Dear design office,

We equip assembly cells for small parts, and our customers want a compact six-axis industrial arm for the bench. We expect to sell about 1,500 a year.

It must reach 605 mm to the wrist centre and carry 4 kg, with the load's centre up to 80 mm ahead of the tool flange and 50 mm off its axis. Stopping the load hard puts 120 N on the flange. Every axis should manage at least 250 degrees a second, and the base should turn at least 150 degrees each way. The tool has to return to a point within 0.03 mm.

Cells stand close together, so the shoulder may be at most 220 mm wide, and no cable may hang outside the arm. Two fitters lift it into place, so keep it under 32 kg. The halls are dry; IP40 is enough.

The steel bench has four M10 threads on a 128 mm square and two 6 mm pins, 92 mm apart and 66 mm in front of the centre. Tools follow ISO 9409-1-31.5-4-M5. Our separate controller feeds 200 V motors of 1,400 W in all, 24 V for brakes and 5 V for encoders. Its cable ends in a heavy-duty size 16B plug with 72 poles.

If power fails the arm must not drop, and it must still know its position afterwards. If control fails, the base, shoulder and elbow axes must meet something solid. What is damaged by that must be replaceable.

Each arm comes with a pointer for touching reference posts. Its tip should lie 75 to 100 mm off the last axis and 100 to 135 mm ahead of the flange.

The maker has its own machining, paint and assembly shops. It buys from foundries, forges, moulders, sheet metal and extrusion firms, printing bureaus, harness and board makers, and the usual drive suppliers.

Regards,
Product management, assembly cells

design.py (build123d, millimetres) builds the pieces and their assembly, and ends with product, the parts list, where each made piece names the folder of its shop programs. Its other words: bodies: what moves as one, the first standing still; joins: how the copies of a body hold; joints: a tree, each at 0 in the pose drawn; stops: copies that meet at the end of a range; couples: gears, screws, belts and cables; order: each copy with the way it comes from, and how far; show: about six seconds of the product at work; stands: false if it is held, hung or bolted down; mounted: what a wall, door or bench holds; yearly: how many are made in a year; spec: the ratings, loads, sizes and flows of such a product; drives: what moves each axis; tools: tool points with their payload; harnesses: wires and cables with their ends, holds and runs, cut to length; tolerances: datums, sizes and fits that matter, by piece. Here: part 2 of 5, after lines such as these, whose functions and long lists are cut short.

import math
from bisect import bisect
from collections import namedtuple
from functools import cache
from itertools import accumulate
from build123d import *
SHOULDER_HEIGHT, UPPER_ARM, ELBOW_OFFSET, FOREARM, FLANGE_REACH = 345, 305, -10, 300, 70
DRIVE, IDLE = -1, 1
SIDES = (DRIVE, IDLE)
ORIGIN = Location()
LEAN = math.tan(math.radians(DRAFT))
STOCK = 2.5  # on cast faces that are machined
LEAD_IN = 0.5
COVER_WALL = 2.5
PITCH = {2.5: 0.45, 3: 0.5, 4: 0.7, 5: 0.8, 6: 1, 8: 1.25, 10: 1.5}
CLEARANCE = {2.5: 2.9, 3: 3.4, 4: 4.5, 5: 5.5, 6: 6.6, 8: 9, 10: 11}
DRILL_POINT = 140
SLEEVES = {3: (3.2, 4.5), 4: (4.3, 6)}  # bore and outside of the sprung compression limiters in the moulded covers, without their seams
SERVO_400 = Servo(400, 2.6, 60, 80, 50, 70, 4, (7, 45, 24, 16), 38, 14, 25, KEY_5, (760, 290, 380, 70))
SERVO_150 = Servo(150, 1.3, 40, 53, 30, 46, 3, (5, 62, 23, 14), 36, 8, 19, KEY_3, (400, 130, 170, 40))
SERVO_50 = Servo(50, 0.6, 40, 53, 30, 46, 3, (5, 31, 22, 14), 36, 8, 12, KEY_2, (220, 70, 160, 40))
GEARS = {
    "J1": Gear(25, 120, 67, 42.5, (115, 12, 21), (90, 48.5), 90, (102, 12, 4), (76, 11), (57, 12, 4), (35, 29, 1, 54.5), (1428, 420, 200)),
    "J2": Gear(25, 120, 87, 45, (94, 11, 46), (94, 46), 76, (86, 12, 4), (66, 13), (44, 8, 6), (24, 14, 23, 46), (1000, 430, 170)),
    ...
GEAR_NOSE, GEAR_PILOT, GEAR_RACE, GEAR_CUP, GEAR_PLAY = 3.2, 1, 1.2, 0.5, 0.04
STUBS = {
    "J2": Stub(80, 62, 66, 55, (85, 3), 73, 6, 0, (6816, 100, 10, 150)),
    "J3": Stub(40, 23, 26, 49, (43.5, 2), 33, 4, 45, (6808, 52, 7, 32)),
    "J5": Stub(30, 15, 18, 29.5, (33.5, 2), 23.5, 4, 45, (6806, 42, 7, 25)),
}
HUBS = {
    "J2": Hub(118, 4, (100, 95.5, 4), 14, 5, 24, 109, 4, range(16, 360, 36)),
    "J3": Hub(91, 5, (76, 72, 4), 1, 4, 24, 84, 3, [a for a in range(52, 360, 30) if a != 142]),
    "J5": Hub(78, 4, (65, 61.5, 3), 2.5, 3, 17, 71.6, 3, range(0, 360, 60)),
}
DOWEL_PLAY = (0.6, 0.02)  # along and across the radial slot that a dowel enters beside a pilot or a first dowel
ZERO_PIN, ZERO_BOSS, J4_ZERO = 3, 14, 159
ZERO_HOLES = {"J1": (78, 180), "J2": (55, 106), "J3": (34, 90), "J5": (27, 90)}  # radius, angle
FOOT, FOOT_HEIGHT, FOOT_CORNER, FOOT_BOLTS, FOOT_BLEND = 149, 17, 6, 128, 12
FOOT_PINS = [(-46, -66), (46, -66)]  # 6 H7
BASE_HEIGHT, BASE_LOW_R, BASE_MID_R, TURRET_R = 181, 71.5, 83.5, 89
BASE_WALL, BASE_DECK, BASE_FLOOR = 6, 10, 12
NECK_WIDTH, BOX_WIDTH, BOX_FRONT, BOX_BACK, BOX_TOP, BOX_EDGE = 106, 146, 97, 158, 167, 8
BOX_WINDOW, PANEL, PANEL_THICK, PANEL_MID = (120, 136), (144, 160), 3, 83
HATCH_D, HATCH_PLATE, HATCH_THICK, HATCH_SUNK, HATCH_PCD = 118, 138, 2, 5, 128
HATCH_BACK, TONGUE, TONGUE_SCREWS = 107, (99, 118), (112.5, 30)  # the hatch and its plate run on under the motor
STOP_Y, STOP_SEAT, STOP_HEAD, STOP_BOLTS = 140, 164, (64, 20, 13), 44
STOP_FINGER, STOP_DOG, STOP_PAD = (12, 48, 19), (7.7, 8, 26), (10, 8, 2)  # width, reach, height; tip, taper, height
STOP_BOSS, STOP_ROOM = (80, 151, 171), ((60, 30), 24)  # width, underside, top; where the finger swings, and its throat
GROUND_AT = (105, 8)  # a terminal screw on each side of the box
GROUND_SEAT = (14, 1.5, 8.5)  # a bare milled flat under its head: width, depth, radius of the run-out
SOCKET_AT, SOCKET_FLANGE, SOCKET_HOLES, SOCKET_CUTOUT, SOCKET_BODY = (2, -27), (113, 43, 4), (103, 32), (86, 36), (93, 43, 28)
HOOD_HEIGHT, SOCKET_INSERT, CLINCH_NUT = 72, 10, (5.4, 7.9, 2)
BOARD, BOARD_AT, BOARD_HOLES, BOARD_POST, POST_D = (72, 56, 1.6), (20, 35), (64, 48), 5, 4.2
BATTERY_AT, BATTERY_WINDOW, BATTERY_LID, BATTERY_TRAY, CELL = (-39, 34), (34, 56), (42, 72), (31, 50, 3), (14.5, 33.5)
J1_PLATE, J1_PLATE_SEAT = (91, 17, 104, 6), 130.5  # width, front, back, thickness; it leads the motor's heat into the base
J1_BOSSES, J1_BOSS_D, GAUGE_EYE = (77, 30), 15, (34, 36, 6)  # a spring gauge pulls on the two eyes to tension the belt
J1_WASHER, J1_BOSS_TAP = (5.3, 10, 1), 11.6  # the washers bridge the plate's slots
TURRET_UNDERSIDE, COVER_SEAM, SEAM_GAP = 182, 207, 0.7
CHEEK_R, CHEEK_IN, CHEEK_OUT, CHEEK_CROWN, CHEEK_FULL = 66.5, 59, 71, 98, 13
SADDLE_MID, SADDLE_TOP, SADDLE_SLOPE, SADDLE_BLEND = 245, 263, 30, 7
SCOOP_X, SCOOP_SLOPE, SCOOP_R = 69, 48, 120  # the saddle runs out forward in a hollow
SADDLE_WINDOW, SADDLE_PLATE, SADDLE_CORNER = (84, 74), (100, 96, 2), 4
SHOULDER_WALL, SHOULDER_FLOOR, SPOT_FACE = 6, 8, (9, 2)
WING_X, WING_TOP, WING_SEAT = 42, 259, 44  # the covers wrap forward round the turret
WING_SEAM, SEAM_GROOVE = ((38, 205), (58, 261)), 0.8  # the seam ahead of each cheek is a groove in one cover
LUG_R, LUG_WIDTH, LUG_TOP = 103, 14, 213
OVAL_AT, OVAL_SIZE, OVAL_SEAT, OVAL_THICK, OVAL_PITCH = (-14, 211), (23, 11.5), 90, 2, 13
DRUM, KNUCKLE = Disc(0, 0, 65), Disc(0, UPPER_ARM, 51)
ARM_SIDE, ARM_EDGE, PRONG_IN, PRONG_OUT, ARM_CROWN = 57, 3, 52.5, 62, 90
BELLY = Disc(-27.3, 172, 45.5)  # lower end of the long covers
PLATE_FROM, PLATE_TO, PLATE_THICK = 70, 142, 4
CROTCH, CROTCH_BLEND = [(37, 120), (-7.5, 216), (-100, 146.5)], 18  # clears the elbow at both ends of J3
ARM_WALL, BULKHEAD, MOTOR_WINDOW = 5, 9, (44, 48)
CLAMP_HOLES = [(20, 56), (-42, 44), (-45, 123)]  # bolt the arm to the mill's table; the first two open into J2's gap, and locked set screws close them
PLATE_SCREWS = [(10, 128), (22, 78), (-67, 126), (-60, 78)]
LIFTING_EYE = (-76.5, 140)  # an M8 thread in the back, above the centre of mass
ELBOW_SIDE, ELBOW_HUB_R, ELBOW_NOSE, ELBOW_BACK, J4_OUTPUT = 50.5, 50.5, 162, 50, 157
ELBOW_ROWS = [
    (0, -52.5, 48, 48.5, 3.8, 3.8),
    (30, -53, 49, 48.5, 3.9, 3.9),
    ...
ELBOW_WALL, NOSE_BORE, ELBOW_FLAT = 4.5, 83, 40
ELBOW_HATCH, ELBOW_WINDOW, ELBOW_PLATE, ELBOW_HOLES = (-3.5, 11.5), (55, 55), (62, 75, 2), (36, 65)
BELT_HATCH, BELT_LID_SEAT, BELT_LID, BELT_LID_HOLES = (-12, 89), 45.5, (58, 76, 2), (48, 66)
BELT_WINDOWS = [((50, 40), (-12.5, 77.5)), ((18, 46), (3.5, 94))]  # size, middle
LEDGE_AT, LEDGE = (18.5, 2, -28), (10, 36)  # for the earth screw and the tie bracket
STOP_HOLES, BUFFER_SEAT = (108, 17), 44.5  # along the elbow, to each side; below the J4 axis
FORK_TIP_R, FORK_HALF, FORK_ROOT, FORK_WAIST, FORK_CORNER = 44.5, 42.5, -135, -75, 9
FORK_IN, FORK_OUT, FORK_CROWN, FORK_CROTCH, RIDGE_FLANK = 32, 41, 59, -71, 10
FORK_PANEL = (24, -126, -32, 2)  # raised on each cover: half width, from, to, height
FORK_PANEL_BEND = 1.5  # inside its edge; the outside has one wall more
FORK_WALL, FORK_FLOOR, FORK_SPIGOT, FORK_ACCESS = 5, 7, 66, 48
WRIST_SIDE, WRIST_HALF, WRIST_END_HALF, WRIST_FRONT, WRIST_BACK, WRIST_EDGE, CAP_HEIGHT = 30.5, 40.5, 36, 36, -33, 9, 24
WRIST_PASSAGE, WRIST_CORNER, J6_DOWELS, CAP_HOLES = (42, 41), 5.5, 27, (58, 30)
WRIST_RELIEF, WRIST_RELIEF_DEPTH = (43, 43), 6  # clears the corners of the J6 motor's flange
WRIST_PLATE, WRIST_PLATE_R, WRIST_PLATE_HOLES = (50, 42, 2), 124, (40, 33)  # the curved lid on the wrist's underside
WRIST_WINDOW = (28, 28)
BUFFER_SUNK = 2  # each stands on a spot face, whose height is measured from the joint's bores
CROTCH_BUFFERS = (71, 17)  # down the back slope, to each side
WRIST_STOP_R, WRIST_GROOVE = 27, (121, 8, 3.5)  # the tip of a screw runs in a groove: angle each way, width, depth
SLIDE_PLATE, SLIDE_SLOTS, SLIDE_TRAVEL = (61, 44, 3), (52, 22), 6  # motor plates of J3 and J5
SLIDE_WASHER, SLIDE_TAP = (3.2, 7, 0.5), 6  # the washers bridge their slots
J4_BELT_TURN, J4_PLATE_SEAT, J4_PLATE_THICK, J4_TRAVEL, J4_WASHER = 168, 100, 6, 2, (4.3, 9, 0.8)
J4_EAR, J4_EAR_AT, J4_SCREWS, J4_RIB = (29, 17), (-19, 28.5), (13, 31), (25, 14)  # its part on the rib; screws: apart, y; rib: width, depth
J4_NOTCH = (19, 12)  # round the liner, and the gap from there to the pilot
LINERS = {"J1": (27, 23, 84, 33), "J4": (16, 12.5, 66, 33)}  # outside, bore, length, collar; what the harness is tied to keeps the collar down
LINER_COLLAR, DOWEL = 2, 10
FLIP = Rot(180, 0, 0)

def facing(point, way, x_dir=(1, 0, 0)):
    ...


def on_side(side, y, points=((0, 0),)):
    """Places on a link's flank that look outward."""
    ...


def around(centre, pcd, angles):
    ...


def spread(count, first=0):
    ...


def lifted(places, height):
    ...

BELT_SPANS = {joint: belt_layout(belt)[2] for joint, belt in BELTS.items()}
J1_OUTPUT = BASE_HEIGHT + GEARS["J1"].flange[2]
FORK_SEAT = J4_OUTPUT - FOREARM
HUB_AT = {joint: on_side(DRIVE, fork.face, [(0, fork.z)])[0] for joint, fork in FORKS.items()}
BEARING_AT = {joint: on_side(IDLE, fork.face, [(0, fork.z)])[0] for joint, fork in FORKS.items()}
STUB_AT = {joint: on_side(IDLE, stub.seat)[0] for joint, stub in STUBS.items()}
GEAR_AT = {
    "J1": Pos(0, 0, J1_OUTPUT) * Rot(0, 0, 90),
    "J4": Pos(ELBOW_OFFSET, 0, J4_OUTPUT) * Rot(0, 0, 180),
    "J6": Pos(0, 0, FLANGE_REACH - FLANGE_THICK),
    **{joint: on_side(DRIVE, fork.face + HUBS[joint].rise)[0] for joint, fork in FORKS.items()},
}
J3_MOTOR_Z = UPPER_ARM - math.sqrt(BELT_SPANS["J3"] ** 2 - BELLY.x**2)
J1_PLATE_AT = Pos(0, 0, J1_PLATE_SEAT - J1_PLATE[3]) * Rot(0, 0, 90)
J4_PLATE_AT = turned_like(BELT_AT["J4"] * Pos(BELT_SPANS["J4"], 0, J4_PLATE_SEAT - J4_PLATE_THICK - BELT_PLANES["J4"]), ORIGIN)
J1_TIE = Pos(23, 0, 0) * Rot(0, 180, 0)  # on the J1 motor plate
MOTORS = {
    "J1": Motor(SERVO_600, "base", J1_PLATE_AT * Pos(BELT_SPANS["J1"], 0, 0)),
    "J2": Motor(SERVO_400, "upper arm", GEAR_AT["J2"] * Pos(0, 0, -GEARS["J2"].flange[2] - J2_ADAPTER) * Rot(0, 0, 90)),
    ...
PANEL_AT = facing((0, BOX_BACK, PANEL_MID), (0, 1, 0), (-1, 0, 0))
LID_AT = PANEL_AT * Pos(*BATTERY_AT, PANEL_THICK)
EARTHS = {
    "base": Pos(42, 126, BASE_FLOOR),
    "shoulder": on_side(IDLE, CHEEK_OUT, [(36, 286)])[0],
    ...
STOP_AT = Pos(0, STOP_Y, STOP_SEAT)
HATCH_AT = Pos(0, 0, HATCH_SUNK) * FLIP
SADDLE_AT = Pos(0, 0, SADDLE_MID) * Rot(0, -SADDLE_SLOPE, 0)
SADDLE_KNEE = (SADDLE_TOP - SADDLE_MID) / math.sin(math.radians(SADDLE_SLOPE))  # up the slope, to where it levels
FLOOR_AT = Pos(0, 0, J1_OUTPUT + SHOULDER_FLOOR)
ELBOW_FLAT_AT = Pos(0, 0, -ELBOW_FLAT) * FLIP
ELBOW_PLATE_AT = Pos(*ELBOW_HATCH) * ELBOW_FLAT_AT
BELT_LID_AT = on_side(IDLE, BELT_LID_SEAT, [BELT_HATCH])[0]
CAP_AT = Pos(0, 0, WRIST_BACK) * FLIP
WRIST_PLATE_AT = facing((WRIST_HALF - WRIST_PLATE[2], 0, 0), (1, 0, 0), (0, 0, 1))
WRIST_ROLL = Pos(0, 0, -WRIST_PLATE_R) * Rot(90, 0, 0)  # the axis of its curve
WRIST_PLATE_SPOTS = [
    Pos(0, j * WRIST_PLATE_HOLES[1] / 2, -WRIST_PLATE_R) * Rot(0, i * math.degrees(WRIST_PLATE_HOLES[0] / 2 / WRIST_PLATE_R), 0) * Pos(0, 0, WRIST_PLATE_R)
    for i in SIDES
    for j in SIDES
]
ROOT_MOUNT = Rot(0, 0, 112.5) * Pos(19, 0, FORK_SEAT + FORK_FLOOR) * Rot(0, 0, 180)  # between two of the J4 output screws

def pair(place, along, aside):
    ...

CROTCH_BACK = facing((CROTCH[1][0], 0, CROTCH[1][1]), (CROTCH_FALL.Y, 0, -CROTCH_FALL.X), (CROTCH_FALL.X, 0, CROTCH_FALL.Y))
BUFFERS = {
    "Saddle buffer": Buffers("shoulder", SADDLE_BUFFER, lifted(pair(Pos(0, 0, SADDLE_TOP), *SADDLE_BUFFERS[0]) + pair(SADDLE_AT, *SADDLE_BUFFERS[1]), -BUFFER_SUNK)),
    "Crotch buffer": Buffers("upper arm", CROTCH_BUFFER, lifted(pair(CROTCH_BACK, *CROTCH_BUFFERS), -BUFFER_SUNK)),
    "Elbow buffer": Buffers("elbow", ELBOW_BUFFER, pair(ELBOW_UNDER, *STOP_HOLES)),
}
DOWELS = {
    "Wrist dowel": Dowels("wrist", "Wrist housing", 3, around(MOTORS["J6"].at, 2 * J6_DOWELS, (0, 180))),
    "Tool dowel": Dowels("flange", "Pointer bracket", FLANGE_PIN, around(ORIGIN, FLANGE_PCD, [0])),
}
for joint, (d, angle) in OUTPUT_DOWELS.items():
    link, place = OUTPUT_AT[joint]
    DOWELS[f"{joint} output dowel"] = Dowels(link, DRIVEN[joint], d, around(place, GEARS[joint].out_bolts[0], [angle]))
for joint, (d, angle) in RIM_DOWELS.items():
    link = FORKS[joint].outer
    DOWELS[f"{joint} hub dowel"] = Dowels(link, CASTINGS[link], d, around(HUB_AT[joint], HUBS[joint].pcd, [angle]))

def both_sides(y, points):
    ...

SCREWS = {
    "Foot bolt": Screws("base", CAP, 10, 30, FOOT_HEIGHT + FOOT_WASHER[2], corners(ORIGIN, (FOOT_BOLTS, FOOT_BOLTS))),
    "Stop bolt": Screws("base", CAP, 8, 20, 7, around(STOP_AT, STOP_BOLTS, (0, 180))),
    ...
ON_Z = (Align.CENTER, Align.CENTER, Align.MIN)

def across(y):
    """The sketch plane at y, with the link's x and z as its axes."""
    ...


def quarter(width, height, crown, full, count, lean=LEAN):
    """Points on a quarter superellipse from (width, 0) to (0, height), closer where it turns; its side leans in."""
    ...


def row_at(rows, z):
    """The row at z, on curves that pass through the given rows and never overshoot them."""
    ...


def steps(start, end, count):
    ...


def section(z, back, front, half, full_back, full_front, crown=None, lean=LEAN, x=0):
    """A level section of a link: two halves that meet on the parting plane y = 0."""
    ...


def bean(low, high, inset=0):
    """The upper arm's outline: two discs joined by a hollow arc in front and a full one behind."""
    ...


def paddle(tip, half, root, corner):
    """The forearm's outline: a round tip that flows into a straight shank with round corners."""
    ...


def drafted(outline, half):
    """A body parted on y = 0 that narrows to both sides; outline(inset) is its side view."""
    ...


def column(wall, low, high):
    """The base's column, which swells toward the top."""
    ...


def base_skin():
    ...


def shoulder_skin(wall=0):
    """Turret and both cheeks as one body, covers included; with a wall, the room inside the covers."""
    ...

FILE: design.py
def slab(profile, y0, y1):
    """A side view drawn out from y0 to y1."""
    return Solid.extrude(across(y0) * profile, (0, y1 - y0, 0))


def saddle_profile(drop=0):
    """Side view of the gap between the cheeks, in which the upper arm swings."""
    rise = math.tan(math.radians(SADDLE_SLOPE))
    reach, top = LUG_R + 10, SHOULDER_HEIGHT + CHEEK_R + 20
    knee = ((SADDLE_TOP - SADDLE_MID) / rise, SADDLE_TOP - drop)
    with BuildSketch() as profile:
        Polygon((-reach, SADDLE_MID - reach * rise - drop), knee, (reach, knee[1]), (reach, top), (-reach, top), align=None)
        fillet(profile.vertices(), 20)
    return profile.face()


def crotch_profile(drop=0):
    """Side view of the gap between the upper arm's prongs."""
    roof = [(x - drop / 4, z - drop) for x, z in CROTCH]
    top = UPPER_ARM + KNUCKLE.r + 20
    with BuildSketch() as profile:
        Polygon(*roof[::-1], (KNUCKLE.r + 20, UPPER_ARM - KNUCKLE.r), (KNUCKLE.r + 20, top), (roof[-1][0], top), align=None)
        fillet(profile.vertices().sort_by_distance(roof[1])[0], 14)
    return profile.face()


@cache
def saddle_gap():
    gap = slab(saddle_profile(), -CHEEK_IN, CHEEK_IN)
    return gap.fillet(SADDLE_BLEND, gap.edges().filter_by(lambda edge: abs(edge.center().Y) > 1)).fuse(saddle_scoop())


def saddle_scoop(wall=0):
    with BuildPart() as scoop:
        with BuildSketch(Plane(Pos(SCOOP_X, 0, SADDLE_TOP) * Rot(0, SCOOP_SLOPE, 0) * Plane.YZ.location)):
            with Locations((0, SCOOP_R)):
                Circle(SCOOP_R + wall)
            Rectangle(2 * CHEEK_IN - 14, 28, mode=Mode.INTERSECT)
        extrude(amount=46, both=True)
    return scoop.solid()


@cache
def crotch_gap():
    gap = slab(crotch_profile(), -PRONG_IN, PRONG_IN)
    roof = gap.edges().filter_by(lambda edge: abs(edge.center().Y) > 1 and edge.bounding_box().max.Z < CROTCH[1][1] + 1)
    return gap.fillet(CROTCH_BLEND, roof)


def arm_outline(inset):
    return bean(DRUM, KNUCKLE, inset)


@cache
def arm_skin():
    narrow = drafted(lambda inset: arm_outline(inset - 0.2), ARM_SIDE).solid()
    narrow = narrow.fillet(ARM_EDGE + 1, narrow.edges().filter_by(lambda edge: abs(edge.center().Y) > ARM_SIDE - 1))
    with BuildSketch() as lower:  # the part that passes between the cheeks is narrower
        with Locations((BELLY.x, BELLY.z)):
            Rectangle(UPPER_ARM, UPPER_ARM, align=(Align.CENTER, Align.MAX))
            Circle(BELLY.r, mode=Mode.SUBTRACT)
    with BuildPart() as skin:
        add(drafted(arm_outline, PRONG_OUT + STOCK))
        add(slab(lower.face(), -ARM_CROWN, ARM_CROWN).cut(narrow), mode=Mode.SUBTRACT)
    return skin.part


def dome_levels(width, height, full, wall, count=13):
    """(inset, height) of a cover's contours from its rim to its crown; with a wall, those of its inside."""
    sunk = 1 if wall else 0
    points = quarter(width - wall, height - wall + sunk, 2, full, count, 2 * LEAN)[:-1]
    return [(width - u, v - sunk) for u, v in points]


@cache
def arm_cover_skin(wall=0):
    height, rim, sweep_back = ARM_CROWN - PRONG_OUT, PRONG_OUT * LEAN, 11
    contours = []
    for inset, rise in dome_levels(BELLY.r - rim, height, 5, wall):
        low = BELLY._replace(z=BELLY.z + sweep_back * (rise / (height - wall)) ** 2)
        contours.append(across(-PRONG_OUT - rise) * bean(low, KNUCKLE, rim + inset))
    with BuildPart() as skin:
        loft(contours)
    return skin.part


@cache
def elbow_block(wall=0):
    """The elbow's rounded block; with a wall, the room in it."""
    sections = []
    _, top, under, half, *full = ELBOW_ROWS[0]
    for angle in steps(math.radians(75), 0, 6)[:-1]:
        narrow = math.cos(angle)
        sizes = (top + wall) * narrow, (under - wall) * narrow, (half - wall) * narrow**0.15
        sections.append(section(-(ELBOW_BACK - wall) * math.sin(angle), *sizes, *full, x=ELBOW_OFFSET))
    for z in steps(0, ELBOW_ROWS[-1][0], 15):
        _, top, under, half, *full = row_at(ELBOW_ROWS, z)
        sections.append(section(z, top + wall, under - wall, half - wall, *full, x=ELBOW_OFFSET))
    with BuildPart() as block:
        loft(sections)
    return block.part


def fork_outline(inset):
    return paddle(FORK_TIP_R - inset, FORK_HALF - inset, FORK_ROOT + inset, FORK_CORNER)


def fork_gap(grow=0):
    """The gap between the forearm's prongs."""
    with BuildPart() as gap:
        with BuildSketch(Plane.YZ):
            with Locations((0, FORK_CROTCH - grow)):
                RectangleRounded(2 * (FORK_IN + grow), FORK_TIP_R - FORK_CROTCH + 25, 6 + grow, align=(Align.CENTER, Align.MIN))
        extrude(amount=FORK_TIP_R + 20, both=True)
    return gap.part


def panel_outline(inset):
    """The raised panel of a forearm cover, which ends round toward the wrist."""
    half, start, end = FORK_PANEL[0] - inset, FORK_PANEL[1] + inset, FORK_PANEL[2] - inset
    with BuildSketch() as outline:
        with BuildLine():
            ThreePointArc((half, end - half), (0, end), (-half, end - half))
            FilletPolyline((-half, end - half), (-half, start), (half, start), (half, end - half), radius=12 - inset)
        make_face()
    return outline.face()


@cache
def fork_cover_skin(wall=0):
    height, rim = FORK_CROWN - FORK_OUT, FORK_OUT * LEAN
    contours = []
    for inset, rise in dome_levels(FORK_HALF - RIDGE_FLANK - rim, height, 5, wall):
        flank = RIDGE_FLANK * (rise / (height - wall)) ** 2
        outline = paddle(FORK_TIP_R - rim - inset, FORK_HALF - rim - inset - flank, FORK_ROOT + rim + inset, FORK_CORNER * (1 - inset / 34))
        contours.append(across(-FORK_OUT - rise) * outline)
    with BuildPart() as skin:
        loft(contours)
        loft([across(wall - FORK_CROWN - rise) * panel_outline(inset + wall / 3) for inset, rise in ((0, -4), (7, FORK_PANEL[3]))])
        fillet(skin.faces().sort_by(Axis.Y)[0].edges(), FORK_PANEL_BEND + COVER_WALL - wall)
    return skin.part


@cache
def wrist_skin():
    ends = ((WRIST_BACK - STOCK, WRIST_END_HALF - 0.5), (0, WRIST_HALF), (WRIST_FRONT + STOCK, WRIST_END_HALF - 1.5))
    with BuildPart() as skin:
        for z, half in ends:
            with BuildSketch(Plane.XY.offset(z)) as outline:
                side, edge = WRIST_SIDE + STOCK, half - (WRIST_SIDE + STOCK) * LEAN
                Polygon((half, 0), (edge, side), (-edge, side), (-half, 0), (-edge, -side), (edge, -side), align=None)
                fillet(outline.vertices().filter_by(lambda corner: abs(corner.Y) > 1), WRIST_EDGE + STOCK)
        loft()
    return skin.part


@cache
def wrist_cap_skin(wall=0):
    with BuildPart() as skin:
        for inset, rise in dome_levels(WRIST_END_HALF - 0.5, CAP_HEIGHT, 2.2, wall, 10):
            side = WRIST_SIDE - wall - 0.4 * (inset - wall)
            half = WRIST_END_HALF - 0.5 - inset
            with BuildSketch(Plane.XY.offset(WRIST_BACK - rise)):
                RectangleRounded(2 * half, 2 * side, (WRIST_EDGE - wall) * half / WRIST_END_HALF)
        loft()
    return skin.part


# ================================================================ features
# What the mill cuts from a casting. Each but a Flat lies under its place, which looks out of the metal.
Flat = namedtuple("Flat", "name at outline height")  # all that stands on the outline, to that height
Seat = namedtuple("Seat", "name at d depth fits")  # a round recess; one that fits is bored and has a lead-in
Taps = namedtuple("Taps", "name spots size depth")
Holes = namedtuple("Holes", "name spots d depth reamed")
Groove = namedtuple("Groove", "name at radius angle width depth")  # an arc, so far each way from x


def turned(profile):
    """The solid of a half section given as (radius, z)."""
    return Solid.revolve(Face(Wire.make_polygon([(r, 0, z) for r, z in profile])), 360, Axis.Z)


def drill_tip(d):
    return d / 2 / math.tan(math.radians(DRILL_POINT / 2))


def tap_drill(taps):
    """Diameter and full depth of the hole that is drilled for a thread."""
    return taps.size - PITCH[taps.size], taps.depth + 2 * PITCH[taps.size]


def taps_for(name, depth=None):
    screws = SCREWS[name]
    return Taps(name + "s", screws.spots, screws.size, depth or screws.length - screws.grip + 2 * PITCH[screws.size])


def seen_from(place, name):
    """The spots of some screws in the frame of the piece that lies at that place."""
    return [place.inverse() * spot for spot in SCREWS[name].spots]


def plan_of(place, name):
    return [(spot.position.X, spot.position.Y) for spot in seen_from(place, name)]


def cutters(feature):
    if isinstance(feature, Flat):
        return [Solid.extrude(feature.outline, (0, 0, feature.height)).moved(feature.at)]
    if isinstance(feature, Groove):
        with BuildSketch() as slot:
            SlotArc(Edge.make_circle(feature.radius, start_angle=-feature.angle, end_angle=feature.angle), feature.width)
        return [prism(feature.at, slot.face(), -feature.depth, 1)]
    if isinstance(feature, Seat):
        r, lead = feature.d / 2, min(LEAD_IN, feature.depth / 3)
        mouth = [(r, -lead), (r + lead, 0), (0, 0)] if feature.fits else [(r, STOCK + 1), (0, STOCK + 1)]
        return [turned([(0, -feature.depth), (r, -feature.depth), *mouth]).moved(feature.at)]
    if isinstance(feature, Taps):
        d, depth = tap_drill(feature)
        mouth = [(d / 2, -feature.depth), (feature.size / 2, -feature.depth), (feature.size / 2, 0)]
    else:
        d, depth, mouth = feature.d, feature.depth, [(feature.d / 2, 0)]
    tool = turned([(0, -depth - drill_tip(d)), (d / 2, -depth), *mouth, (0, 0)])
    return [tool.moved(spot) for spot in feature.spots]


def machine(features):
    """Cuts features from the part that is being built."""
    for feature in features:
        add(cutters(feature), mode=Mode.SUBTRACT)


def disc(d):
    return Face(Wire.make_circle(d / 2))


def pad(size, radius, centre=(0, 0)):
    with BuildSketch() as outline:
        with Locations(centre):
            RectangleRounded(size[0], size[1], radius)
    return outline.face()


def peg(place, d, low, high):
    return turned([(0, low), (d / 2, low), (d / 2, high), (0, high)]).moved(place)


def prism(place, outline, low, high):
    return Solid.extrude(outline.moved(Pos(0, 0, low)), (0, 0, high - low)).moved(place)


def dowel_holes(name, face=ORIGIN, depth=DOWEL / 2 + 1):
    """The holes under a joint face, or with FLIP those above it."""
    return Holes(name, [spot * face for spot in DOWELS[name].spots], DOWELS[name].d, depth, True)


def dowel_slot(spot, d):
    """A blind slot under a joint face, along its place's x."""
    depth = DOWEL / 2 + 0.5
    with BuildSketch() as outline:
        SlotOverall(*[d + play for play in DOWEL_PLAY])
    return Flat("dowel slot", spot * Pos(0, 0, -depth), outline.face(), depth)


def buffer_taps(name, depth=None):
    _, sizes, spots = BUFFERS[name]
    return Taps(name + "s", spots, sizes.size, depth or sizes.stud + 2 * PITCH[sizes.size])


def buffer_seats(name):
    _, sizes, spots = BUFFERS[name]
    return [Seat("buffer seat", spot, sizes.d + 1, BUFFER_SUNK, False) for spot in lifted(spots, BUFFER_SUNK)]


def zero_hole(joint, face, depth):
    radius, angle = ZERO_HOLES[joint]
    return Holes(f"{joint} zero", around(face, 2 * radius, [-angle]), ZERO_PIN, depth, True)


def bearing_seats(joint, wall):
    return [
        Seat(f"{joint} hub seat", HUB_AT[joint], HUBS[joint].spigot[0], wall + 1, True),
        Seat(f"{joint} bearing seat", BEARING_AT[joint], STUBS[joint].bearing[1], wall + 1, True),
        dowel_holes(f"{joint} hub dowel"),
        zero_hole(joint, BEARING_AT[joint], wall + 1.5),
    ]


def stub_seats(joint, face, wall):
    stub, place = STUBS[joint], on_side(IDLE, face)[0]
    return [
        Seat(f"{joint} stub face", place, stub.head[0] + 1, face - stub.seat, False),
        Seat(f"{joint} stub seat", STUB_AT[joint], stub.spigot, wall + 1 - face + stub.seat, True),
        taps_for(f"{joint} stub screw", wall + 1),
        zero_hole(joint, place, 4),
    ]


def gear_seats(joint, face, wall):
    """The seat of a sealed gear, and the opening in its floor for the gear's back and the boring bar."""
    gear = GEARS[joint]
    floor = GEAR_AT[joint] * Pos(0, 0, -gear.flange[2])
    return [
        Seat(f"{joint} gear seat", on_side(DRIVE, face)[0], gear.flange[0], face + floor.position.Y, True),
        Seat(f"{joint} gear opening", floor, gear.body[0] + 1, wall + 1, False),
    ]


# ================================================================ castings
@cache
def base_room():
    roof = BOX_TOP - BASE_WALL - 2
    with BuildPart() as room:
        add(column(BASE_WALL, BASE_FLOOR, BASE_HEIGHT - BASE_DECK))
        for front, back, width in ((20, BOX_FRONT + 20, NECK_WIDTH), (BOX_FRONT + BASE_WALL + 1, BOX_BACK - 8, BOX_WIDTH)):
            box = Solid.make_box(width - 2 * BASE_WALL, back - front, roof - BASE_FLOOR, Plane((BASE_WALL - width / 2, front, BASE_FLOOR)))
            add(box.fillet(4, box.edges()))
        add(prism(PANEL_AT, pad(BOX_WINDOW, 6), -14, 2 * STOCK))
        add(peg(ORIGIN, HATCH_D, -2 * STOCK, BASE_FLOOR + 1))
        add(prism(ORIGIN, pad((NECK_WIDTH - 2 * BASE_WALL, HATCH_BACK), 8, (0, HATCH_BACK / 2)), -2 * STOCK, BASE_FLOOR + 5))
        for front, under in ((STOP_Y - STOP_HEAD[1], STOP_BOSS[1]), (TURRET_R - 2, STOP_SEAT - BASE_WALL - 1)):
            boss = prism(Pos(0, (front + BOX_BACK) / 2, 0), pad((STOP_BOSS[0], BOX_BACK - front), 6), under, BOX_TOP)
            add(boss.fillet(3, boss.edges().group_by(Axis.Z)[0]), mode=Mode.SUBTRACT)
        for spot in SCREWS["J1 plate screw"].spots:  # each boss hangs on a rib from wall and roof
            rib = pad((3 * J1_BOSS_D, J1_BOSS_D + 1), J1_BOSS_D / 2, (math.copysign(J1_BOSS_D - 0.5, spot.position.X), 0))
            add([peg(spot, J1_BOSS_D, -4, STOCK), prism(spot, rib, J1_PLATE_SEAT - BASE_HEIGHT, -3)], mode=Mode.SUBTRACT)
    return room.part


def tongue(play=0):
    """The part of the bottom plate that lies under the motor."""
    return pad([size + 2 * play for size in TONGUE], 9 + play, (0, -TONGUE[1] / 2))


def ground_seat(side):
    """It is open to the underside, and is cut by the flank of the end mill."""
    (width, depth, radius), (y, z) = GROUND_SEAT, GROUND_AT
    room, top = 2 * radius + 1, z + width / 2
    place = Pos(side * ((BOX_WIDTH + room) / 2 - depth), y, top) * FLIP
    return Flat("ground seat", place, pad((room, width + 2 * radius), radius), top + 1)


def base_cuts():
    top, length, (swing, throat) = Pos(0, 0, BASE_HEIGHT), BOX_BACK + FOOT / 2, STOP_ROOM
    stop_seats = [pad([size + 0.1 for size in STOP_HEAD[:2]], 5.5), pad((throat, throat), 5.5, (0, -throat / 2)), pad(swing, 5.5, (0, swing[1] / 2 - STOP_FINGER[1] - 1))]
    return [
        Flat("mounting face", FLIP, pad((FOOT + 8, length + 14), 1, (0, (FOOT - length) / 2)), 2 * STOCK),
        Seat("bottom plate recess", FLIP, HATCH_PLATE + 1, HATCH_SUNK, False),
        Flat("tongue recess", HATCH_AT, tongue(0.5), HATCH_SUNK + 1),
        *[Seat("motor plate seat", spot, J1_BOSS_D + 1, STOCK, False) for spot in lifted(SCREWS["J1 plate screw"].spots, STOCK)],
        Holes("foot bolts", [spot * FLIP for spot in SCREWS["Foot bolt"].spots], CLEARANCE[10], FOOT_HEIGHT + STOCK, False),
        Holes("locating pins", [Pos(x, y, 0) * FLIP for x, y in FOOT_PINS], 6, 9, True),
        taps_for("Bottom plate screw", BASE_FLOOR - HATCH_SUNK + 2),
        Taps("earth screw", [EARTHS["base"] * Pos(0, 0, -BASE_FLOOR) * FLIP], 4, BASE_FLOOR + 1.5),
        Flat("deck", top, disc(2 * TURRET_R + 4), STOCK + 1),
        Seat("J1 gear seat", top, GEARS["J1"].body[0], BASE_DECK + 1, True),
        *[Flat("stop seat", STOP_AT, outline, STOP_BOSS[2] - STOP_SEAT + 1) for outline in stop_seats],
        zero_hole("J1", top * Rot(0, 0, -90), 6),
        taps_for("J1 gear screw", BASE_DECK + 2),
        taps_for("Stop bolt", STOP_SEAT - STOP_BOSS[1] + 3),
        Flat("panel seat", PANEL_AT, pad((BOX_WIDTH + 4, BOX_TOP + 12), 1), 2 * STOCK),
        *map(ground_seat, SIDES),
        taps_for("Panel screw"),
        taps_for("J1 plate screw", J1_BOSS_TAP),
        taps_for("Ground screw"),
    ]


def make_base():
    with BuildPart() as base:
        add(base_skin())
        add(base_room(), mode=Mode.SUBTRACT)
        machine(base_cuts())
    return base.part


def oval_boss(grow=0, top=OVAL_SEAT + STOCK):
    with BuildPart() as boss:
        for y in (CHEEK_IN, top):
            with BuildSketch(across(-y)):
                with Locations(OVAL_AT):
                    Ellipse(*(size + grow + 2 * (OVAL_SEAT - y) * LEAN for size in OVAL_SIZE))
        loft()
    return boss.part


@cache
def cover_zone(gap=0):
    """The room of the drive side's shoulder cover: all outside its stepped joint face."""
    far, reach, height = CHEEK_CROWN + 30, LUG_R + 30, SHOULDER_HEIGHT + CHEEK_R + 40
    with BuildPart() as zone:
        for seat, x0, top in ((CHEEK_OUT, -reach, height), (WING_SEAT, WING_X + gap, WING_TOP - gap)):
            for y in (seat, far):
                spread_out, low = 2 * (y - seat) * LEAN, COVER_SEAM + gap - 2 * (y - CHEEK_OUT) * LEAN
                with BuildSketch(across(-y)):
                    Polygon((x0 - spread_out, low), (reach, low), (reach, top + spread_out), (x0 - spread_out, top + spread_out), align=None)
                    fillet(vertices().group_by(Axis.X)[0], 6)
            loft(ruled=True)
        add(oval_boss(gap, far + 1), mode=Mode.SUBTRACT)
    return zone.part


def handed(shape):
    """A shape of the drive side, and its mirror image."""
    return [shape, shape.mirror(Plane.XZ)]


@cache
def shoulder_body():
    """The shoulder with its lug and oval bosses, before covers and saddle are taken from it."""
    low = TURRET_UNDERSIDE - STOCK / 2
    lug = Face(Wire.make_polygon([(TURRET_R - 4, low), (LUG_R, low), (LUG_R, (low + LUG_TOP) / 2), (TURRET_R - 4, LUG_TOP + 4)]))
    lug = slab(lug, -LUG_WIDTH / 2, LUG_WIDTH / 2)
    with BuildPart() as body:
        add(shoulder_skin())
        add(lug.fillet(3, lug.edges().filter_by(lambda edge: edge.center().X > TURRET_R and edge.center().Z > TURRET_UNDERSIDE)))
        add(handed(oval_boss(-0.3)))
    return body.part


@cache
def shoulder_rooms():
    """The room under the saddle with its windows, and the hollow of the turret's skirt."""
    floor, inner, back = J1_OUTPUT + SHOULDER_FLOOR + SPOT_FACE[1], TURRET_R - SHOULDER_WALL, 36
    with BuildPart() as room:
        with BuildSketch(Plane.XY.offset(floor)) as plan:
            with Locations((-back, 0)):
                RectangleRounded(back + WING_X - SHOULDER_WALL, 2 * CHEEK_IN, 8, align=(Align.MIN, Align.CENTER))
                RectangleRounded(back + inner - 9, 2 * WING_SEAT - 20, 14, align=(Align.MIN, Align.CENTER))
            fillet(plan.vertices().sort_by_distance((WING_X, 0))[:2], 6)
        extrude(amount=SADDLE_TOP - floor)
        fillet(room.edges().group_by(Axis.Z)[0], 5)
        add(slab(pad((46, 30), 8, (11, 237)), -CHEEK_OUT - 2 * STOCK, CHEEK_OUT + 2 * STOCK))
        add(slab(saddle_profile(SHOULDER_WALL + 1), -CHEEK_CROWN, CHEEK_CROWN), mode=Mode.SUBTRACT)
        add(saddle_scoop(SHOULDER_WALL), mode=Mode.SUBTRACT)
        add(prism(FLOOR_AT, pad((SADDLE_WINDOW[1] - 4, SADDLE_WINDOW[1]), 30), 8, SADDLE_TOP - floor + 4))
    with BuildPart() as skirt:
        add(peg(ORIGIN, 2 * inner, TURRET_UNDERSIDE - 2 * STOCK, J1_OUTPUT - GEAR_PILOT - STOCK))
        fillet(skirt.edges().sort_by(Axis.Z)[-1], 10)
        add(slab(saddle_profile(SHOULDER_WALL + 1), -CHEEK_CROWN, CHEEK_CROWN), mode=Mode.SUBTRACT)
        add(peg(Pos(-ZERO_HOLES["J1"][0] - 1, 0, 0), ZERO_BOSS, TURRET_UNDERSIDE - STOCK, J1_OUTPUT), mode=Mode.SUBTRACT)
    return room.part, skirt.part


def shoulder_cuts():
    under = Pos(0, 0, TURRET_UNDERSIDE) * FLIP
    ceiling = Pos(0, 0, J1_OUTPUT - GEAR_PILOT) * FLIP
    liner, _, _, collar = LINERS["J1"]
    ovals, heads = both_sides(OVAL_SEAT, [OVAL_AT]), lifted(SCREWS["J1 output screw"].spots, SHOULDER_FLOOR) + SCREWS["Floor tie screw"].spots
    return [
        Flat("rim", under, pad((2 * LUG_R + 4, 2 * TURRET_R + 4), 40), STOCK + 1),
        Seat("room for the gear", ceiling * Pos(0, 0, STOCK), GEARS["J1"].nose + 4, STOCK, False),
        Seat("J1 output seat", ceiling, GEARS["J1"].output[0], GEAR_PILOT, True),
        Seat("liner seat", ceiling * Pos(0, 0, -GEAR_PILOT), liner, SHOULDER_FLOOR + STOCK, True),
        Holes("J1 output screws", [spot * FLIP for spot in SCREWS["J1 output screw"].spots], CLEARANCE[4], SHOULDER_FLOOR + STOCK, False),
        *[Seat("spot face", spot, *SPOT_FACE, False) for spot in lifted(heads, SPOT_FACE[1])],
        Seat("liner collar", FLOOR_AT * Pos(0, 0, SPOT_FACE[1]), collar + 3, LINER_COLLAR + SPOT_FACE[1], False),
        Taps("tie bracket", [spot * Pos(0, 0, -SHOULDER_FLOOR) * FLIP for spot in SCREWS["Floor tie screw"].spots], 3, SHOULDER_FLOOR + 3),
        *[Flat("oval seat", place, pad([2 * size + 4 for size in OVAL_SIZE], 1), STOCK + 1) for place in ovals],
        *[Flat("cheek", place, pad((2 * CHEEK_R + 40, 2 * CHEEK_R + 28), 1), STOCK + 1) for place in (HUB_AT["J2"], BEARING_AT["J2"])],
        *bearing_seats("J2", CHEEK_OUT - CHEEK_IN),
        taps_for("J2 hub screw", CHEEK_OUT - CHEEK_IN + 2),
        *map(taps_for, ("Shoulder cover screw", "Shoulder skirt screw", "Oval plate screw", "Cheek mount screw", "Saddle plate screw")),
        taps_for("Shoulder earth screw"),
        Taps("spare thread", ovals, 5, 12),
        dowel_holes("J1 output dowel", FLIP),
        zero_hole("J1", under, J1_OUTPUT - TURRET_UNDERSIDE + 1),
        *buffer_seats("Saddle buffer"),
        buffer_taps("Saddle buffer"),
    ]


def make_shoulder():
    with BuildPart() as shoulder:
        add(shoulder_body())
        for room in (*handed(cover_zone()), saddle_gap(), *shoulder_rooms()):
            add(room, mode=Mode.SUBTRACT)
        machine(shoulder_cuts())
    return shoulder.part


def plate_outline(inset, gap):
    """A flat arm plate's outline, between its straight edge and the long cover."""
    with BuildSketch() as outline:
        add(arm_outline(inset))
        with Locations((0, PLATE_FROM + gap)):
            Rectangle(UPPER_ARM, PLATE_TO - PLATE_FROM - 2 * gap, align=(Align.CENTER, Align.MIN), mode=Mode.INTERSECT)
        with Locations((BELLY.x, BELLY.z)):
            Circle(BELLY.r + 0.3 + gap, mode=Mode.SUBTRACT)
    return outline.face()


def lifting_eye():
    return Taps("lifting eye", [facing((LIFTING_EYE[0], 0, LIFTING_EYE[1]), (-1, 0, 0), (0, 0, 1))], 8, 14)


@cache
def arm_room():
    inside, motor_face = ARM_SIDE - 2 * ARM_WALL, -MOTORS["J2"].at.position.Y
    with BuildPart() as room:
        add(slab(arm_outline(ARM_WALL + 1), -inside, inside))
        fillet(room.edges().filter_by(GeomType.CIRCLE), 4)
        add(slab(crotch_profile(ARM_WALL + 2), -ARM_SIDE, ARM_SIDE), mode=Mode.SUBTRACT)
        add(slab(disc(2 * DRUM.r - 6), -ARM_SIDE, BULKHEAD - motor_face), mode=Mode.SUBTRACT)
        add(slab(pad((SERVO_400.frame + 4,) * 2, 9), -motor_face - 2 * STOCK, 0))
        add(slab(disc(STUBS["J2"].spigot + 3), -motor_face - 2 * STOCK, 0))  # way for the boring bar
        add(peg(lifting_eye().spots[0], 20, -20, 0), mode=Mode.SUBTRACT)
        add(prism(CROTCH_BACK, pad((26, 2 * ARM_SIDE), 1, (CROTCH_BUFFERS[0] + 4, 0)), -9, 0), mode=Mode.SUBTRACT)  # a rib under the buffers
        add(slab(pad(MOTOR_WINDOW, 9, (BELLY.x, J3_MOTOR_Z)), -PRONG_OUT - 2 * STOCK, -PRONG_IN))
        add(slab(pad([size - 1 for size in MOTOR_WINDOW], 16, (BELLY.x, J3_MOTOR_Z)), -PRONG_OUT, 1 - inside))
        add(slab(pad((58, 46), 18, (BELLY.x + 1, J3_MOTOR_Z - 4)), inside - 5, PRONG_OUT + 2 * STOCK))
        add(slab(pad((64, 36), 10, (-24, 99)), -ARM_SIDE - 1, ARM_SIDE + 1))
        add(slab(pad((20, 20), 6, (0, 28)), inside - 6, ARM_SIDE + 1))  # way for the harness
    return room.part


def upper_arm_cuts():
    recess = plate_outline(-14, 0)
    recess = recess.fillet_2d(5.5, recess.vertices())
    deck = bean(BELLY, KNUCKLE, -4)
    flats = []
    for side, hand in zip(SIDES, (Location(), FLIP)):
        flats.append(Flat("cover seat", on_side(side, PRONG_OUT)[0], deck.moved(hand), STOCK + 1))
        flats.append(Flat("plate seat", on_side(side, ARM_SIDE - PLATE_THICK)[0], recess.moved(hand), PLATE_THICK + 1))
    return [
        *flats,
        Seat("J2 gear seat", on_side(DRIVE, ARM_SIDE)[0], GEARS["J2"].flange[0], ARM_SIDE + MOTORS["J2"].at.position.Y, True),
        *stub_seats("J2", ARM_SIDE, 2 * ARM_WALL),
        *bearing_seats("J3", PRONG_OUT - PRONG_IN),
        taps_for("J2 gear screw", BULKHEAD + 2),
        taps_for("J3 hub screw", PRONG_OUT - PRONG_IN + 1.5),
        taps_for("Arm cover screw", PRONG_OUT - PRONG_IN + 1.5),
        taps_for("Arm plate screw"),
        taps_for("J3 plate screw", SLIDE_TAP),
        *map(taps_for, ("Arm mount screw", "Upper arm earth screw")),
        *buffer_seats("Crotch buffer"),
        buffer_taps("Crotch buffer", 8.5),
        lifting_eye(),
    ]


def clamp_holes():
    return Holes("clamping holes", both_sides(ARM_SIDE, CLAMP_HOLES), CLEARANCE[6], 36, False)


def make_upper_arm():
    with BuildPart() as arm:
        add(arm_skin())
        add(crotch_gap(), mode=Mode.SUBTRACT)
        add(arm_room(), mode=Mode.SUBTRACT)
        machine([clamp_holes(), taps_for("Clamping hole screw"), *upper_arm_cuts()])
    return arm.part


@cache
def elbow_skin():
    with BuildPart() as skin:
        add(elbow_block())
        side, edge = ELBOW_SIDE + STOCK, ELBOW_HUB_R - (ELBOW_SIDE + STOCK) * LEAN
        add(turned([(0, -side), (edge, -side), (ELBOW_HUB_R, 0), (edge, side), (0, side)]).moved(on_side(DRIVE, 0)[0] * Rot(0, 0, -90)))
    return skin.part

@cache
def elbow_room():
    seat, axis = J4_OUTPUT - GEARS["J4"].flange[2], Pos(ELBOW_OFFSET, 0, 0)
    gear_floor = -GEAR_AT["J3"].position.Y - GEARS["J3"].flange[2]
    with BuildPart() as room:
        add(elbow_block(ELBOW_WALL))
        add(peg(axis, 3 * ELBOW_SIDE, seat - BULKHEAD, FOREARM), mode=Mode.SUBTRACT)
        add(slab(disc(GEARS["J3"].flange[0] + 9), -ELBOW_SIDE, 7 - gear_floor), mode=Mode.SUBTRACT)
        add(slab(disc(STUBS["J3"].d + 6), ELBOW_SIDE - BULKHEAD, ELBOW_SIDE), mode=Mode.SUBTRACT)
        add(slab(pad((12, 14), 4, (ELBOW_OFFSET + BUFFER_SEAT + 0.2, STOP_HOLES[0])), -ELBOW_SIDE, ELBOW_SIDE), mode=Mode.SUBTRACT)
        add(peg(ELBOW_FLAT_AT, 3 * ELBOW_SIDE, -5, 10), mode=Mode.SUBTRACT)
        add(prism(ELBOW_PLATE_AT, pad(ELBOW_WINDOW, 5), -ELBOW_FLAT, 4 * STOCK))
        add(prism(Pos(LEDGE_AT), pad((LEDGE[0] + 20, LEDGE[1] + 4), 3, (10, -4)), -1.5, 10), mode=Mode.SUBTRACT)
        add(prism(BELT_LID_AT, pad((2 * ELBOW_SIDE, BELT_LID[1] + 11), 1), -5.5, 5), mode=Mode.SUBTRACT)
        rib = pad((J4_RIB[0], 2 * J4_EAR[1]), 4, (J4_EAR_AT[0], J4_EAR_AT[1] + J4_EAR[1] / 2))
        add(prism(Pos(0, 0, J4_PLATE_SEAT), rib, -STOCK, J4_RIB[1]), mode=Mode.SUBTRACT)
        slide = SERVO_150.frame + 2 * J4_TRAVEL  # room for the outer corner of the motor's flange
        add(prism(J4_PLATE_AT, pad((slide / 2, slide), 6, (-slide / 4, 0)), -18, J4_PLATE_THICK + 2))
        add([slab(pad(size, 8.5, middle), BELT_LID_SEAT - 8, ELBOW_SIDE + 2 * STOCK) for size, middle in BELT_WINDOWS])
    return room.part


def elbow_housing_cuts():
    nose, seat = Pos(ELBOW_OFFSET, 0, ELBOW_NOSE), J4_OUTPUT - GEARS["J4"].flange[2]
    rib = on_side(IDLE, J4_EAR_AT[1] - J4_EAR[1] / 2 - 1, [(J4_EAR_AT[0], J4_PLATE_SEAT - 6)])[0]
    return [
        *[Flat("hub face", on_side(side, ELBOW_SIDE)[0], disc(2 * ELBOW_HUB_R + 2), STOCK + 1) for side in SIDES],
        *gear_seats("J3", ELBOW_SIDE, 7),
        *stub_seats("J3", ELBOW_SIDE, BULKHEAD),
        taps_for("J3 gear screw", 8.5),
        Flat("nose", nose, disc(2.3 * ELBOW_SIDE), STOCK + 1),
        Seat("room for the gear", nose, NOSE_BORE, ELBOW_NOSE - seat, False),
        Seat("J4 gear seat", Pos(ELBOW_OFFSET, 0, seat), GEARS["J4"].body[0], BULKHEAD + 1, True),
        taps_for("J4 gear screw", BULKHEAD + 1.5),
        Flat("plate seat", ELBOW_FLAT_AT, pad((84, 2 * ELBOW_SIDE + 8), 1, (-5, 0)), ELBOW_HUB_R - ELBOW_FLAT + 1),
        taps_for("Elbow plate screw", 6.5),
        Flat("ledge", Pos(LEDGE_AT) * FLIP, pad((LEDGE[0] + 5, LEDGE[1] + 4), 4.5, (-2.3, -2.3)), 2),
        Flat("lid seat", BELT_LID_AT, pad([size + 1 for size in BELT_LID[:2]], 5.5), ELBOW_SIDE - BELT_LID_SEAT + 1),
        Flat("motor seat", rib, pad((J4_RIB[0] + 11, 12), 5.5), BELT_LID_SEAT - rib.position.Y + 1),
        taps_for("Belt lid screw", 7),
        *map(taps_for, ("Elbow earth screw", "Elbow tie screw")),
        taps_for("J4 plate screw", J4_RIB[1] + 1.5),
        *buffer_seats("Elbow buffer"),
        buffer_taps("Elbow buffer"),
        Holes("J4 zero", on_side(IDLE, ELBOW_SIDE, [(ELBOW_OFFSET, J4_ZERO)]), ZERO_PIN, ELBOW_SIDE - NOSE_BORE / 2 + 1.5, True),
    ]


def make_elbow_housing():
    with BuildPart() as elbow:
        add(elbow_skin())
        add(elbow_room(), mode=Mode.SUBTRACT)
        machine(elbow_housing_cuts())
    return elbow.part


@cache
def fork_skin():
    with BuildPart() as skin:
        add(drafted(fork_outline, FORK_OUT + STOCK))
        add(peg(ORIGIN, FORK_SPIGOT, FORK_SEAT - GEAR_PILOT - STOCK, FORK_ROOT + FORK_WALL))
    return skin.part


@cache
def fork_room():
    low, high, motor = FORK_ROOT + FORK_WALL, FORK_CROTCH - FORK_WALL, -BELT_SPANS["J5"]
    with BuildPart() as room:
        with Locations((0, 0, low)):
            Box(2 * (FORK_HALF - FORK_WALL), 2 * (FORK_OUT - FORK_WALL - 2), high - low, align=ON_Z)
        fillet(room.edges(), 6)
        add(slab(pad((MOTOR_WINDOW[0], MOTOR_WINDOW[1] - 2), 5, (0, motor)), -FORK_OUT - 2 * STOCK, 0))
        add(slab(pad((54, 46), 12, (0, motor - 2)), 0, FORK_OUT + 2 * STOCK))
    return room.part


def forearm_cuts():
    root, floor = Pos(0, 0, FORK_SEAT - GEAR_PILOT) * FLIP, FORK_SEAT + FORK_FLOOR
    liner, _, _, collar = LINERS["J4"]
    return [
        *[Flat("cover seat", on_side(side, FORK_OUT)[0], fork_outline(-2).moved(hand), STOCK + 1) for side, hand in zip(SIDES, (Location(), FLIP))],
        *bearing_seats("J5", FORK_OUT - FORK_IN),
        taps_for("J5 hub screw", FORK_OUT - FORK_IN + 1.5),
        taps_for("Forearm cover screw"),
        taps_for("J5 plate screw", SLIDE_TAP),
        *map(taps_for, ("Forearm mount screw", "Forearm earth screw")),
        taps_for("Wrist stop screw", FORK_OUT - FORK_IN + 2),
        Holes("J4 zero", on_side(IDLE, FORK_SPIGOT / 2, [(0, J4_ZERO - FOREARM)]), ZERO_PIN, 4, True),
        taps_for("Tie saddle screw", FORK_WALL + 2),
        taps_for("Dress screw", FORK_WALL + 2),
        dowel_holes("J4 output dowel", FLIP, FORK_FLOOR + 1.5),
        Taps("tie mount", [ROOT_MOUNT * Pos(0, 0, -FORK_FLOOR) * FLIP], 3, FORK_FLOOR + 1.5),
        Flat("spigot face", root, disc(FORK_SPIGOT + 2), STOCK + 1),
        Seat("J4 output seat", root, GEARS["J4"].output[0], GEAR_PILOT, True),
        Seat("liner seat", root * Pos(0, 0, -GEAR_PILOT), liner, FORK_ROOT + FORK_WALL - FORK_SEAT + 1, True),
        Holes("J4 output screws", [spot * FLIP for spot in SCREWS["J4 output screw"].spots], CLEARANCE[3], FORK_FLOOR + 1, False),
        Seat("way for the driver", Pos(0, 0, FORK_CROTCH), FORK_ACCESS, FORK_CROTCH - floor, False),
        Seat("liner collar", Pos(0, 0, floor), collar + 0.5, LINER_COLLAR, False),
    ]


def make_forearm():
    with BuildPart() as fork:
        add(fork_skin())
        add(fork_gap(), mode=Mode.SUBTRACT)
        add(fork_room(), mode=Mode.SUBTRACT)
        machine(forearm_cuts())
    return fork.part


def curved_pad(size, height):
    """A rounded pad that lies on the curved seat of the wrist plate."""
    with BuildPart() as curved:
        add(prism(ORIGIN, pad(size, 4), -5, height))
        add(peg(WRIST_ROLL, 2 * WRIST_PLATE_R, -WRIST_SIDE, WRIST_SIDE), mode=Mode.SUBTRACT)
    return curved.part


@cache
def wrist_room():
    near, far = -WRIST_PASSAGE[1] / 2 + 2, WRIST_SIDE - 5.5
    with BuildPart() as room:
        add(prism(ORIGIN, pad((2 * WRIST_HALF - 16, far - near), 6, (0, (near + far) / 2)), WRIST_BACK + 10, WRIST_FRONT - 10))
        fillet(room.edges().filter_by(Plane.XY), 3)
        add(prism(ORIGIN, pad((30, 20), 6, (0, far - 10)), WRIST_BACK - 2 * STOCK, 0))  # way for the harness
        add(prism(WRIST_PLATE_AT, pad(WRIST_WINDOW, 6), -10, 2))
        add(curved_pad([size + 2 for size in WRIST_PLATE[:2]], 12).moved(WRIST_PLATE_AT))
    return room.part


def wrist_housing_cuts():
    front, length = Pos(0, 0, WRIST_FRONT), WRIST_FRONT - WRIST_BACK
    end, passage = pad((2 * WRIST_HALF, 2 * WRIST_SIDE + 8), 1), pad(WRIST_PASSAGE, WRIST_CORNER)
    return [
        *[Flat("flank", on_side(side, WRIST_SIDE)[0], pad((2 * WRIST_HALF, 2 * WRIST_FRONT + 8), 1), STOCK + 1) for side in SIDES],
        *gear_seats("J5", WRIST_SIDE, 6.5),
        Groove("stop groove", on_side(IDLE, WRIST_SIDE)[0] * Rot(0, 0, 90), WRIST_STOP_R, *WRIST_GROOVE),
        *stub_seats("J5", WRIST_SIDE, 6.5),
        taps_for("J5 gear screw", 6),
        *[Flat("end face", place, end, STOCK + 1) for place in (front, CAP_AT)],
        *[Flat("way for the motor", place * Pos(0, 0, -length / 2 - 0.5), passage, length / 2 + 1) for place in (front, CAP_AT)],
        Flat("flange relief", front * Pos(0, 0, -WRIST_RELIEF_DEPTH), pad(WRIST_RELIEF, WRIST_CORNER), WRIST_RELIEF_DEPTH),
        dowel_holes("Wrist dowel"),
        *map(taps_for, ("J6 gear screw", "Wrist cap screw", "Wrist earth screw")),
        taps_for("Wrist plate screw", 9),
    ]


def make_wrist_housing():
    with BuildPart() as wrist:
        add(wrist_skin())
        add(wrist_room(), mode=Mode.SUBTRACT)
        machine(wrist_housing_cuts())
    return wrist.part


# ================================================================ moulded covers
WELL = {3: 3.2, 4: 4}  # radius of the well round a screw's head
BOSS_WALL = 1.4


def cover_fixings(*names):
    """The bosses of a cover's screws, the wells for their heads, and the bores that grip their sleeves."""
    bosses, wells, bores = [], [], []
    for screws in (SCREWS[name] for name in names):
        well, hole, grip, high = WELL[screws.size], SLEEVES[screws.size][1] / 2 - 0.05, screws.grip, screws.grip + 25
        boss = turned([(0, -2), (well + BOSS_WALL - grip * LEAN, -2), (well + BOSS_WALL + 25 * LEAN, high), (0, high)])
        for spot in screws.spots:
            if Plane(spot).z_dir.Y < 0.5:
                bosses.append(boss.moved(spot * Rot(0, 0, 180)))
                wells.append(turned([(0, grip), (well, grip), (well + 25 * LEAN, high), (0, high)]).moved(spot))
                bores.append(turned([(0, -1), (hole + (grip + 1) * LEAN / 3, -1), (hole, grip), (0, grip)]).moved(spot))
    return bosses, wells, bores


@cache
def cover_dents(kind):
    """What is sunk into a cover's outside: the wells, and the shoulder cover's seam."""
    wells = cover_fixings(*SHELLS[kind].screws)[1]
    if kind != "shoulder":
        return wells
    strip = Face(Wire.make_polygon([(x + side * SEAM_GROOVE / 2, z) for side in SIDES for x, z in WING_SEAM[::side]]))
    return [*wells, slab(strip, -CHEEK_CROWN, -CHEEK_IN).cut(shoulder_skin().moved(Pos(0, SEAM_GROOVE, 0)))]


Shell = namedtuple("Shell", "skin screws")
SHELLS = {
    "shoulder": Shell(shoulder_skin, ("Shoulder cover screw", "Shoulder skirt screw")),
    "arm": Shell(arm_cover_skin, ("Arm cover screw",)),
    "forearm": Shell(fork_cover_skin, ("Forearm cover screw",)),
    "wrist": Shell(wrist_cap_skin, ("Wrist cap screw",)),
}


@cache
def cover_room(kind):
    skin, names = SHELLS[kind]
    return skin(COVER_WALL).cut(*cover_fixings(*names)[0])


@cache
def cover(kind):
    skin, names = SHELLS[kind]
    with BuildPart() as shell:
        add(skin())
        if kind == "shoulder":
            add(cover_zone(SEAM_GAP), mode=Mode.INTERSECT)
        add(cover_room(kind), mode=Mode.SUBTRACT)
        add(cover_dents(kind), mode=Mode.SUBTRACT)
        add(cover_fixings(*names)[2], mode=Mode.SUBTRACT)
    return shell.part


def make_right_shoulder_cover():
    return cover("shoulder")


def make_left_shoulder_cover():
    return mirror(cover("shoulder"), Plane.XZ)


def make_right_arm_cover():
    return cover("arm")


def make_left_arm_cover():
    return mirror(cover("arm"), Plane.XZ)


def make_forearm_cover():
    return cover("forearm")


def make_wrist_cap():
    return cover("wrist")


# ================================================================ plates
def pierce(points, d):
    with Locations(*points):
        Circle(d / 2, mode=Mode.SUBTRACT)


def arm_plate_outline():
    outline = plate_outline(ARM_SIDE * LEAN, SEAM_GAP)
    return outline.fillet_2d(ARM_EDGE + 0.5, outline.vertices())


def make_right_arm_plate():
    with BuildPart() as plate:
        extrude(arm_plate_outline(), PLATE_THICK, dir=(0, 0, 1))
        fillet(plate.edges().group_by(Axis.Z)[-1], ARM_EDGE - 1)
        with Locations(*[(x, z, PLATE_THICK) for x, z in PLATE_SCREWS]):
            CounterSinkHole(CLEARANCE[4] / 2, 4.48, counter_sink_angle=90)
    return plate.part


def make_left_arm_plate():
    return mirror(make_right_arm_plate(), Plane.XZ)


def make_bottom_plate():
    with BuildPart() as plate:
        with BuildSketch():
            Circle(HATCH_PLATE / 2)
            add(tongue())
            pierce(plan_of(HATCH_AT, "Bottom plate screw"), CLEARANCE[4])
        extrude(amount=HATCH_THICK)
    return plate.part


def make_connector_panel():
    with BuildPart() as panel:
        with BuildSketch():
            RectangleRounded(*PANEL, BOX_EDGE - 1)
            add([pad(SOCKET_CUTOUT, 2, SOCKET_AT), pad(BATTERY_WINDOW, 2, BATTERY_AT)], mode=Mode.SUBTRACT)
            pierce(plan_of(PANEL_AT, "Panel screw"), CLEARANCE[4])
            pierce(plan_of(PANEL_AT, "Board screw"), POST_D)
            pierce(plan_of(PANEL_AT, "Socket screw"), CLINCH_NUT[0])
            pierce(plan_of(PANEL_AT, "Battery lid screw"), 3)
        extrude(amount=PANEL_THICK)
    return panel.part


def make_battery_lid():
    with BuildPart() as lid:
        with BuildSketch():
            RectangleRounded(*BATTERY_LID, 4)
            pierce(plan_of(LID_AT, "Battery lid screw"), CLEARANCE[3])
            pierce(plan_of(LID_AT, "Battery screw"), 3)
        extrude(amount=PANEL_THICK)
    return lid.part


def make_saddle_plate():
    """It lies on the saddle's slope, and its lip is bent down over the knee."""
    (length, width, thick), bend = SADDLE_PLATE, math.radians(SADDLE_SLOPE)
    knee, outer_knee = Vector(SADDLE_KNEE, 0), Vector(SADDLE_KNEE + thick * math.tan(bend / 2), thick)
    lip = knee + Vector(math.cos(bend), -math.sin(bend)) * (length / 2 - SADDLE_KNEE)
    with BuildPart() as plate:
        with BuildSketch(Plane.XZ):
            Polygon((-length / 2, 0), knee, lip, lip + Vector(math.sin(bend), math.cos(bend)) * thick, outer_knee, (-length / 2, thick), align=None)
            fillet(vertices().sort_by_distance(outer_knee)[0], 2 * thick)
            fillet(vertices().sort_by_distance(knee)[0], thick)
        extrude(amount=width / 2, both=True)
        fillet(plate.edges().filter_by(lambda edge: abs(edge.length - thick) < 0.001), SADDLE_CORNER)
        with Locations(*plan_of(SADDLE_AT, "Saddle plate screw")):
            Hole(CLEARANCE[3] / 2)
    return plate.part


def make_elbow_plate():
    with BuildPart() as plate:
        with BuildSketch():
            RectangleRounded(*ELBOW_PLATE[:2], 12)
            pierce(plan_of(ELBOW_PLATE_AT, "Elbow plate screw"), CLEARANCE[3])
        extrude(amount=ELBOW_PLATE[2])
    return plate.part


def make_belt_lid():
    with BuildPart() as lid:
        with BuildSketch():
            RectangleRounded(*BELT_LID[:2], 5)
            pierce(plan_of(BELT_LID_AT, "Belt lid screw"), CLEARANCE[3])
        extrude(amount=BELT_LID[2])
    return lid.part


def make_oval_plate():
    length, height = OVAL_SIZE
    with BuildPart() as plate:
        with BuildSketch() as oval:
            tip = 0.6 * height  # an oval of four arcs
            flank = ((length - tip) ** 2 + height**2 - tip**2) / (2 * (height - tip))
            with Locations((0, height - flank)):
                Circle(flank)
            with Locations((0, flank - height)):
                Circle(flank, mode=Mode.INTERSECT)
            fillet(oval.vertices(), tip)
            pierce([(i * OVAL_PITCH, 0) for i in (-1, 0, 1)], CLEARANCE[5])
        extrude(amount=OVAL_THICK)
    return plate.part


def motor_holes(servo, x):
    pierce([(x, 0)], servo.pilot + 0.2)
    pierce(around(Pos(x, 0, 0), servo.pcd, spread(4, 45)), servo.screw)


def make_j1_motor_plate():
    width, front, back, thick = J1_PLATE
    with BuildPart() as plate:
        with BuildSketch():
            add(pad((back - front, width), 6, ((front + back) / 2, 0)))
            motor_holes(SERVO_400, BELT_SPANS["J1"])
            pierce([J1_TIE.position], 3)
            pierce(pair(ORIGIN, *GAUGE_EYE[:2]), GAUGE_EYE[2])
            with Locations(*plan_of(J1_PLATE_AT, "J1 plate screw")):
                SlotCenterToCenter(SLIDE_TRAVEL, CLEARANCE[5], mode=Mode.SUBTRACT)
        extrude(amount=thick)
    return plate.part


def make_slide_plate():
    with BuildPart() as plate:
        with BuildSketch():
            RectangleRounded(*SLIDE_PLATE[:2], 6)
            motor_holes(SERVO_50, 0)
            with GridLocations(*SLIDE_SLOTS, 2, 2):
                SlotCenterToCenter(SLIDE_TRAVEL, CLEARANCE[3], rotation=90, mode=Mode.SUBTRACT)
        extrude(amount=SLIDE_PLATE[2])
    return plate.part


def make_j4_motor_plate():
    """It is open toward the J4 axis, so that it comes out past the liner and the harness."""
    inward = J4_PLATE_AT.inverse() * Pos(0, 0, J4_PLATE_SEAT - J4_PLATE_THICK)
    with BuildPart() as plate:
        with BuildSketch():
            RectangleRounded(SERVO_150.frame, SERVO_150.frame, 4)
            add(pad(J4_EAR, 4, J4_EAR_AT).moved(inward))
            motor_holes(SERVO_150, 0)
            pierce([inward * Pos(ELBOW_OFFSET, 0, 0)], J4_NOTCH[0])
            Rectangle(BELT_SPANS["J4"], J4_NOTCH[1], rotation=J4_BELT_TURN, align=(Align.MAX, Align.CENTER), mode=Mode.SUBTRACT)
            with Locations(*plan_of(J4_PLATE_AT, "J4 plate screw")):
                SlotCenterToCenter(J4_TRAVEL, CLEARANCE[4], mode=Mode.SUBTRACT)
        extrude(amount=J4_PLATE_THICK)
    return plate.part


def make_wrist_plate():
    length, width, thick = WRIST_PLATE
    with BuildPart() as plate:
        add(curved_pad((length, width), thick + 1))
        add(peg(WRIST_ROLL, 2 * (WRIST_PLATE_R + thick), -WRIST_SIDE, WRIST_SIDE), mode=Mode.INTERSECT)
        add([peg(spot, CLEARANCE[3], -1, thick + 1) for spot in WRIST_PLATE_SPOTS], mode=Mode.SUBTRACT)
    return plate.part
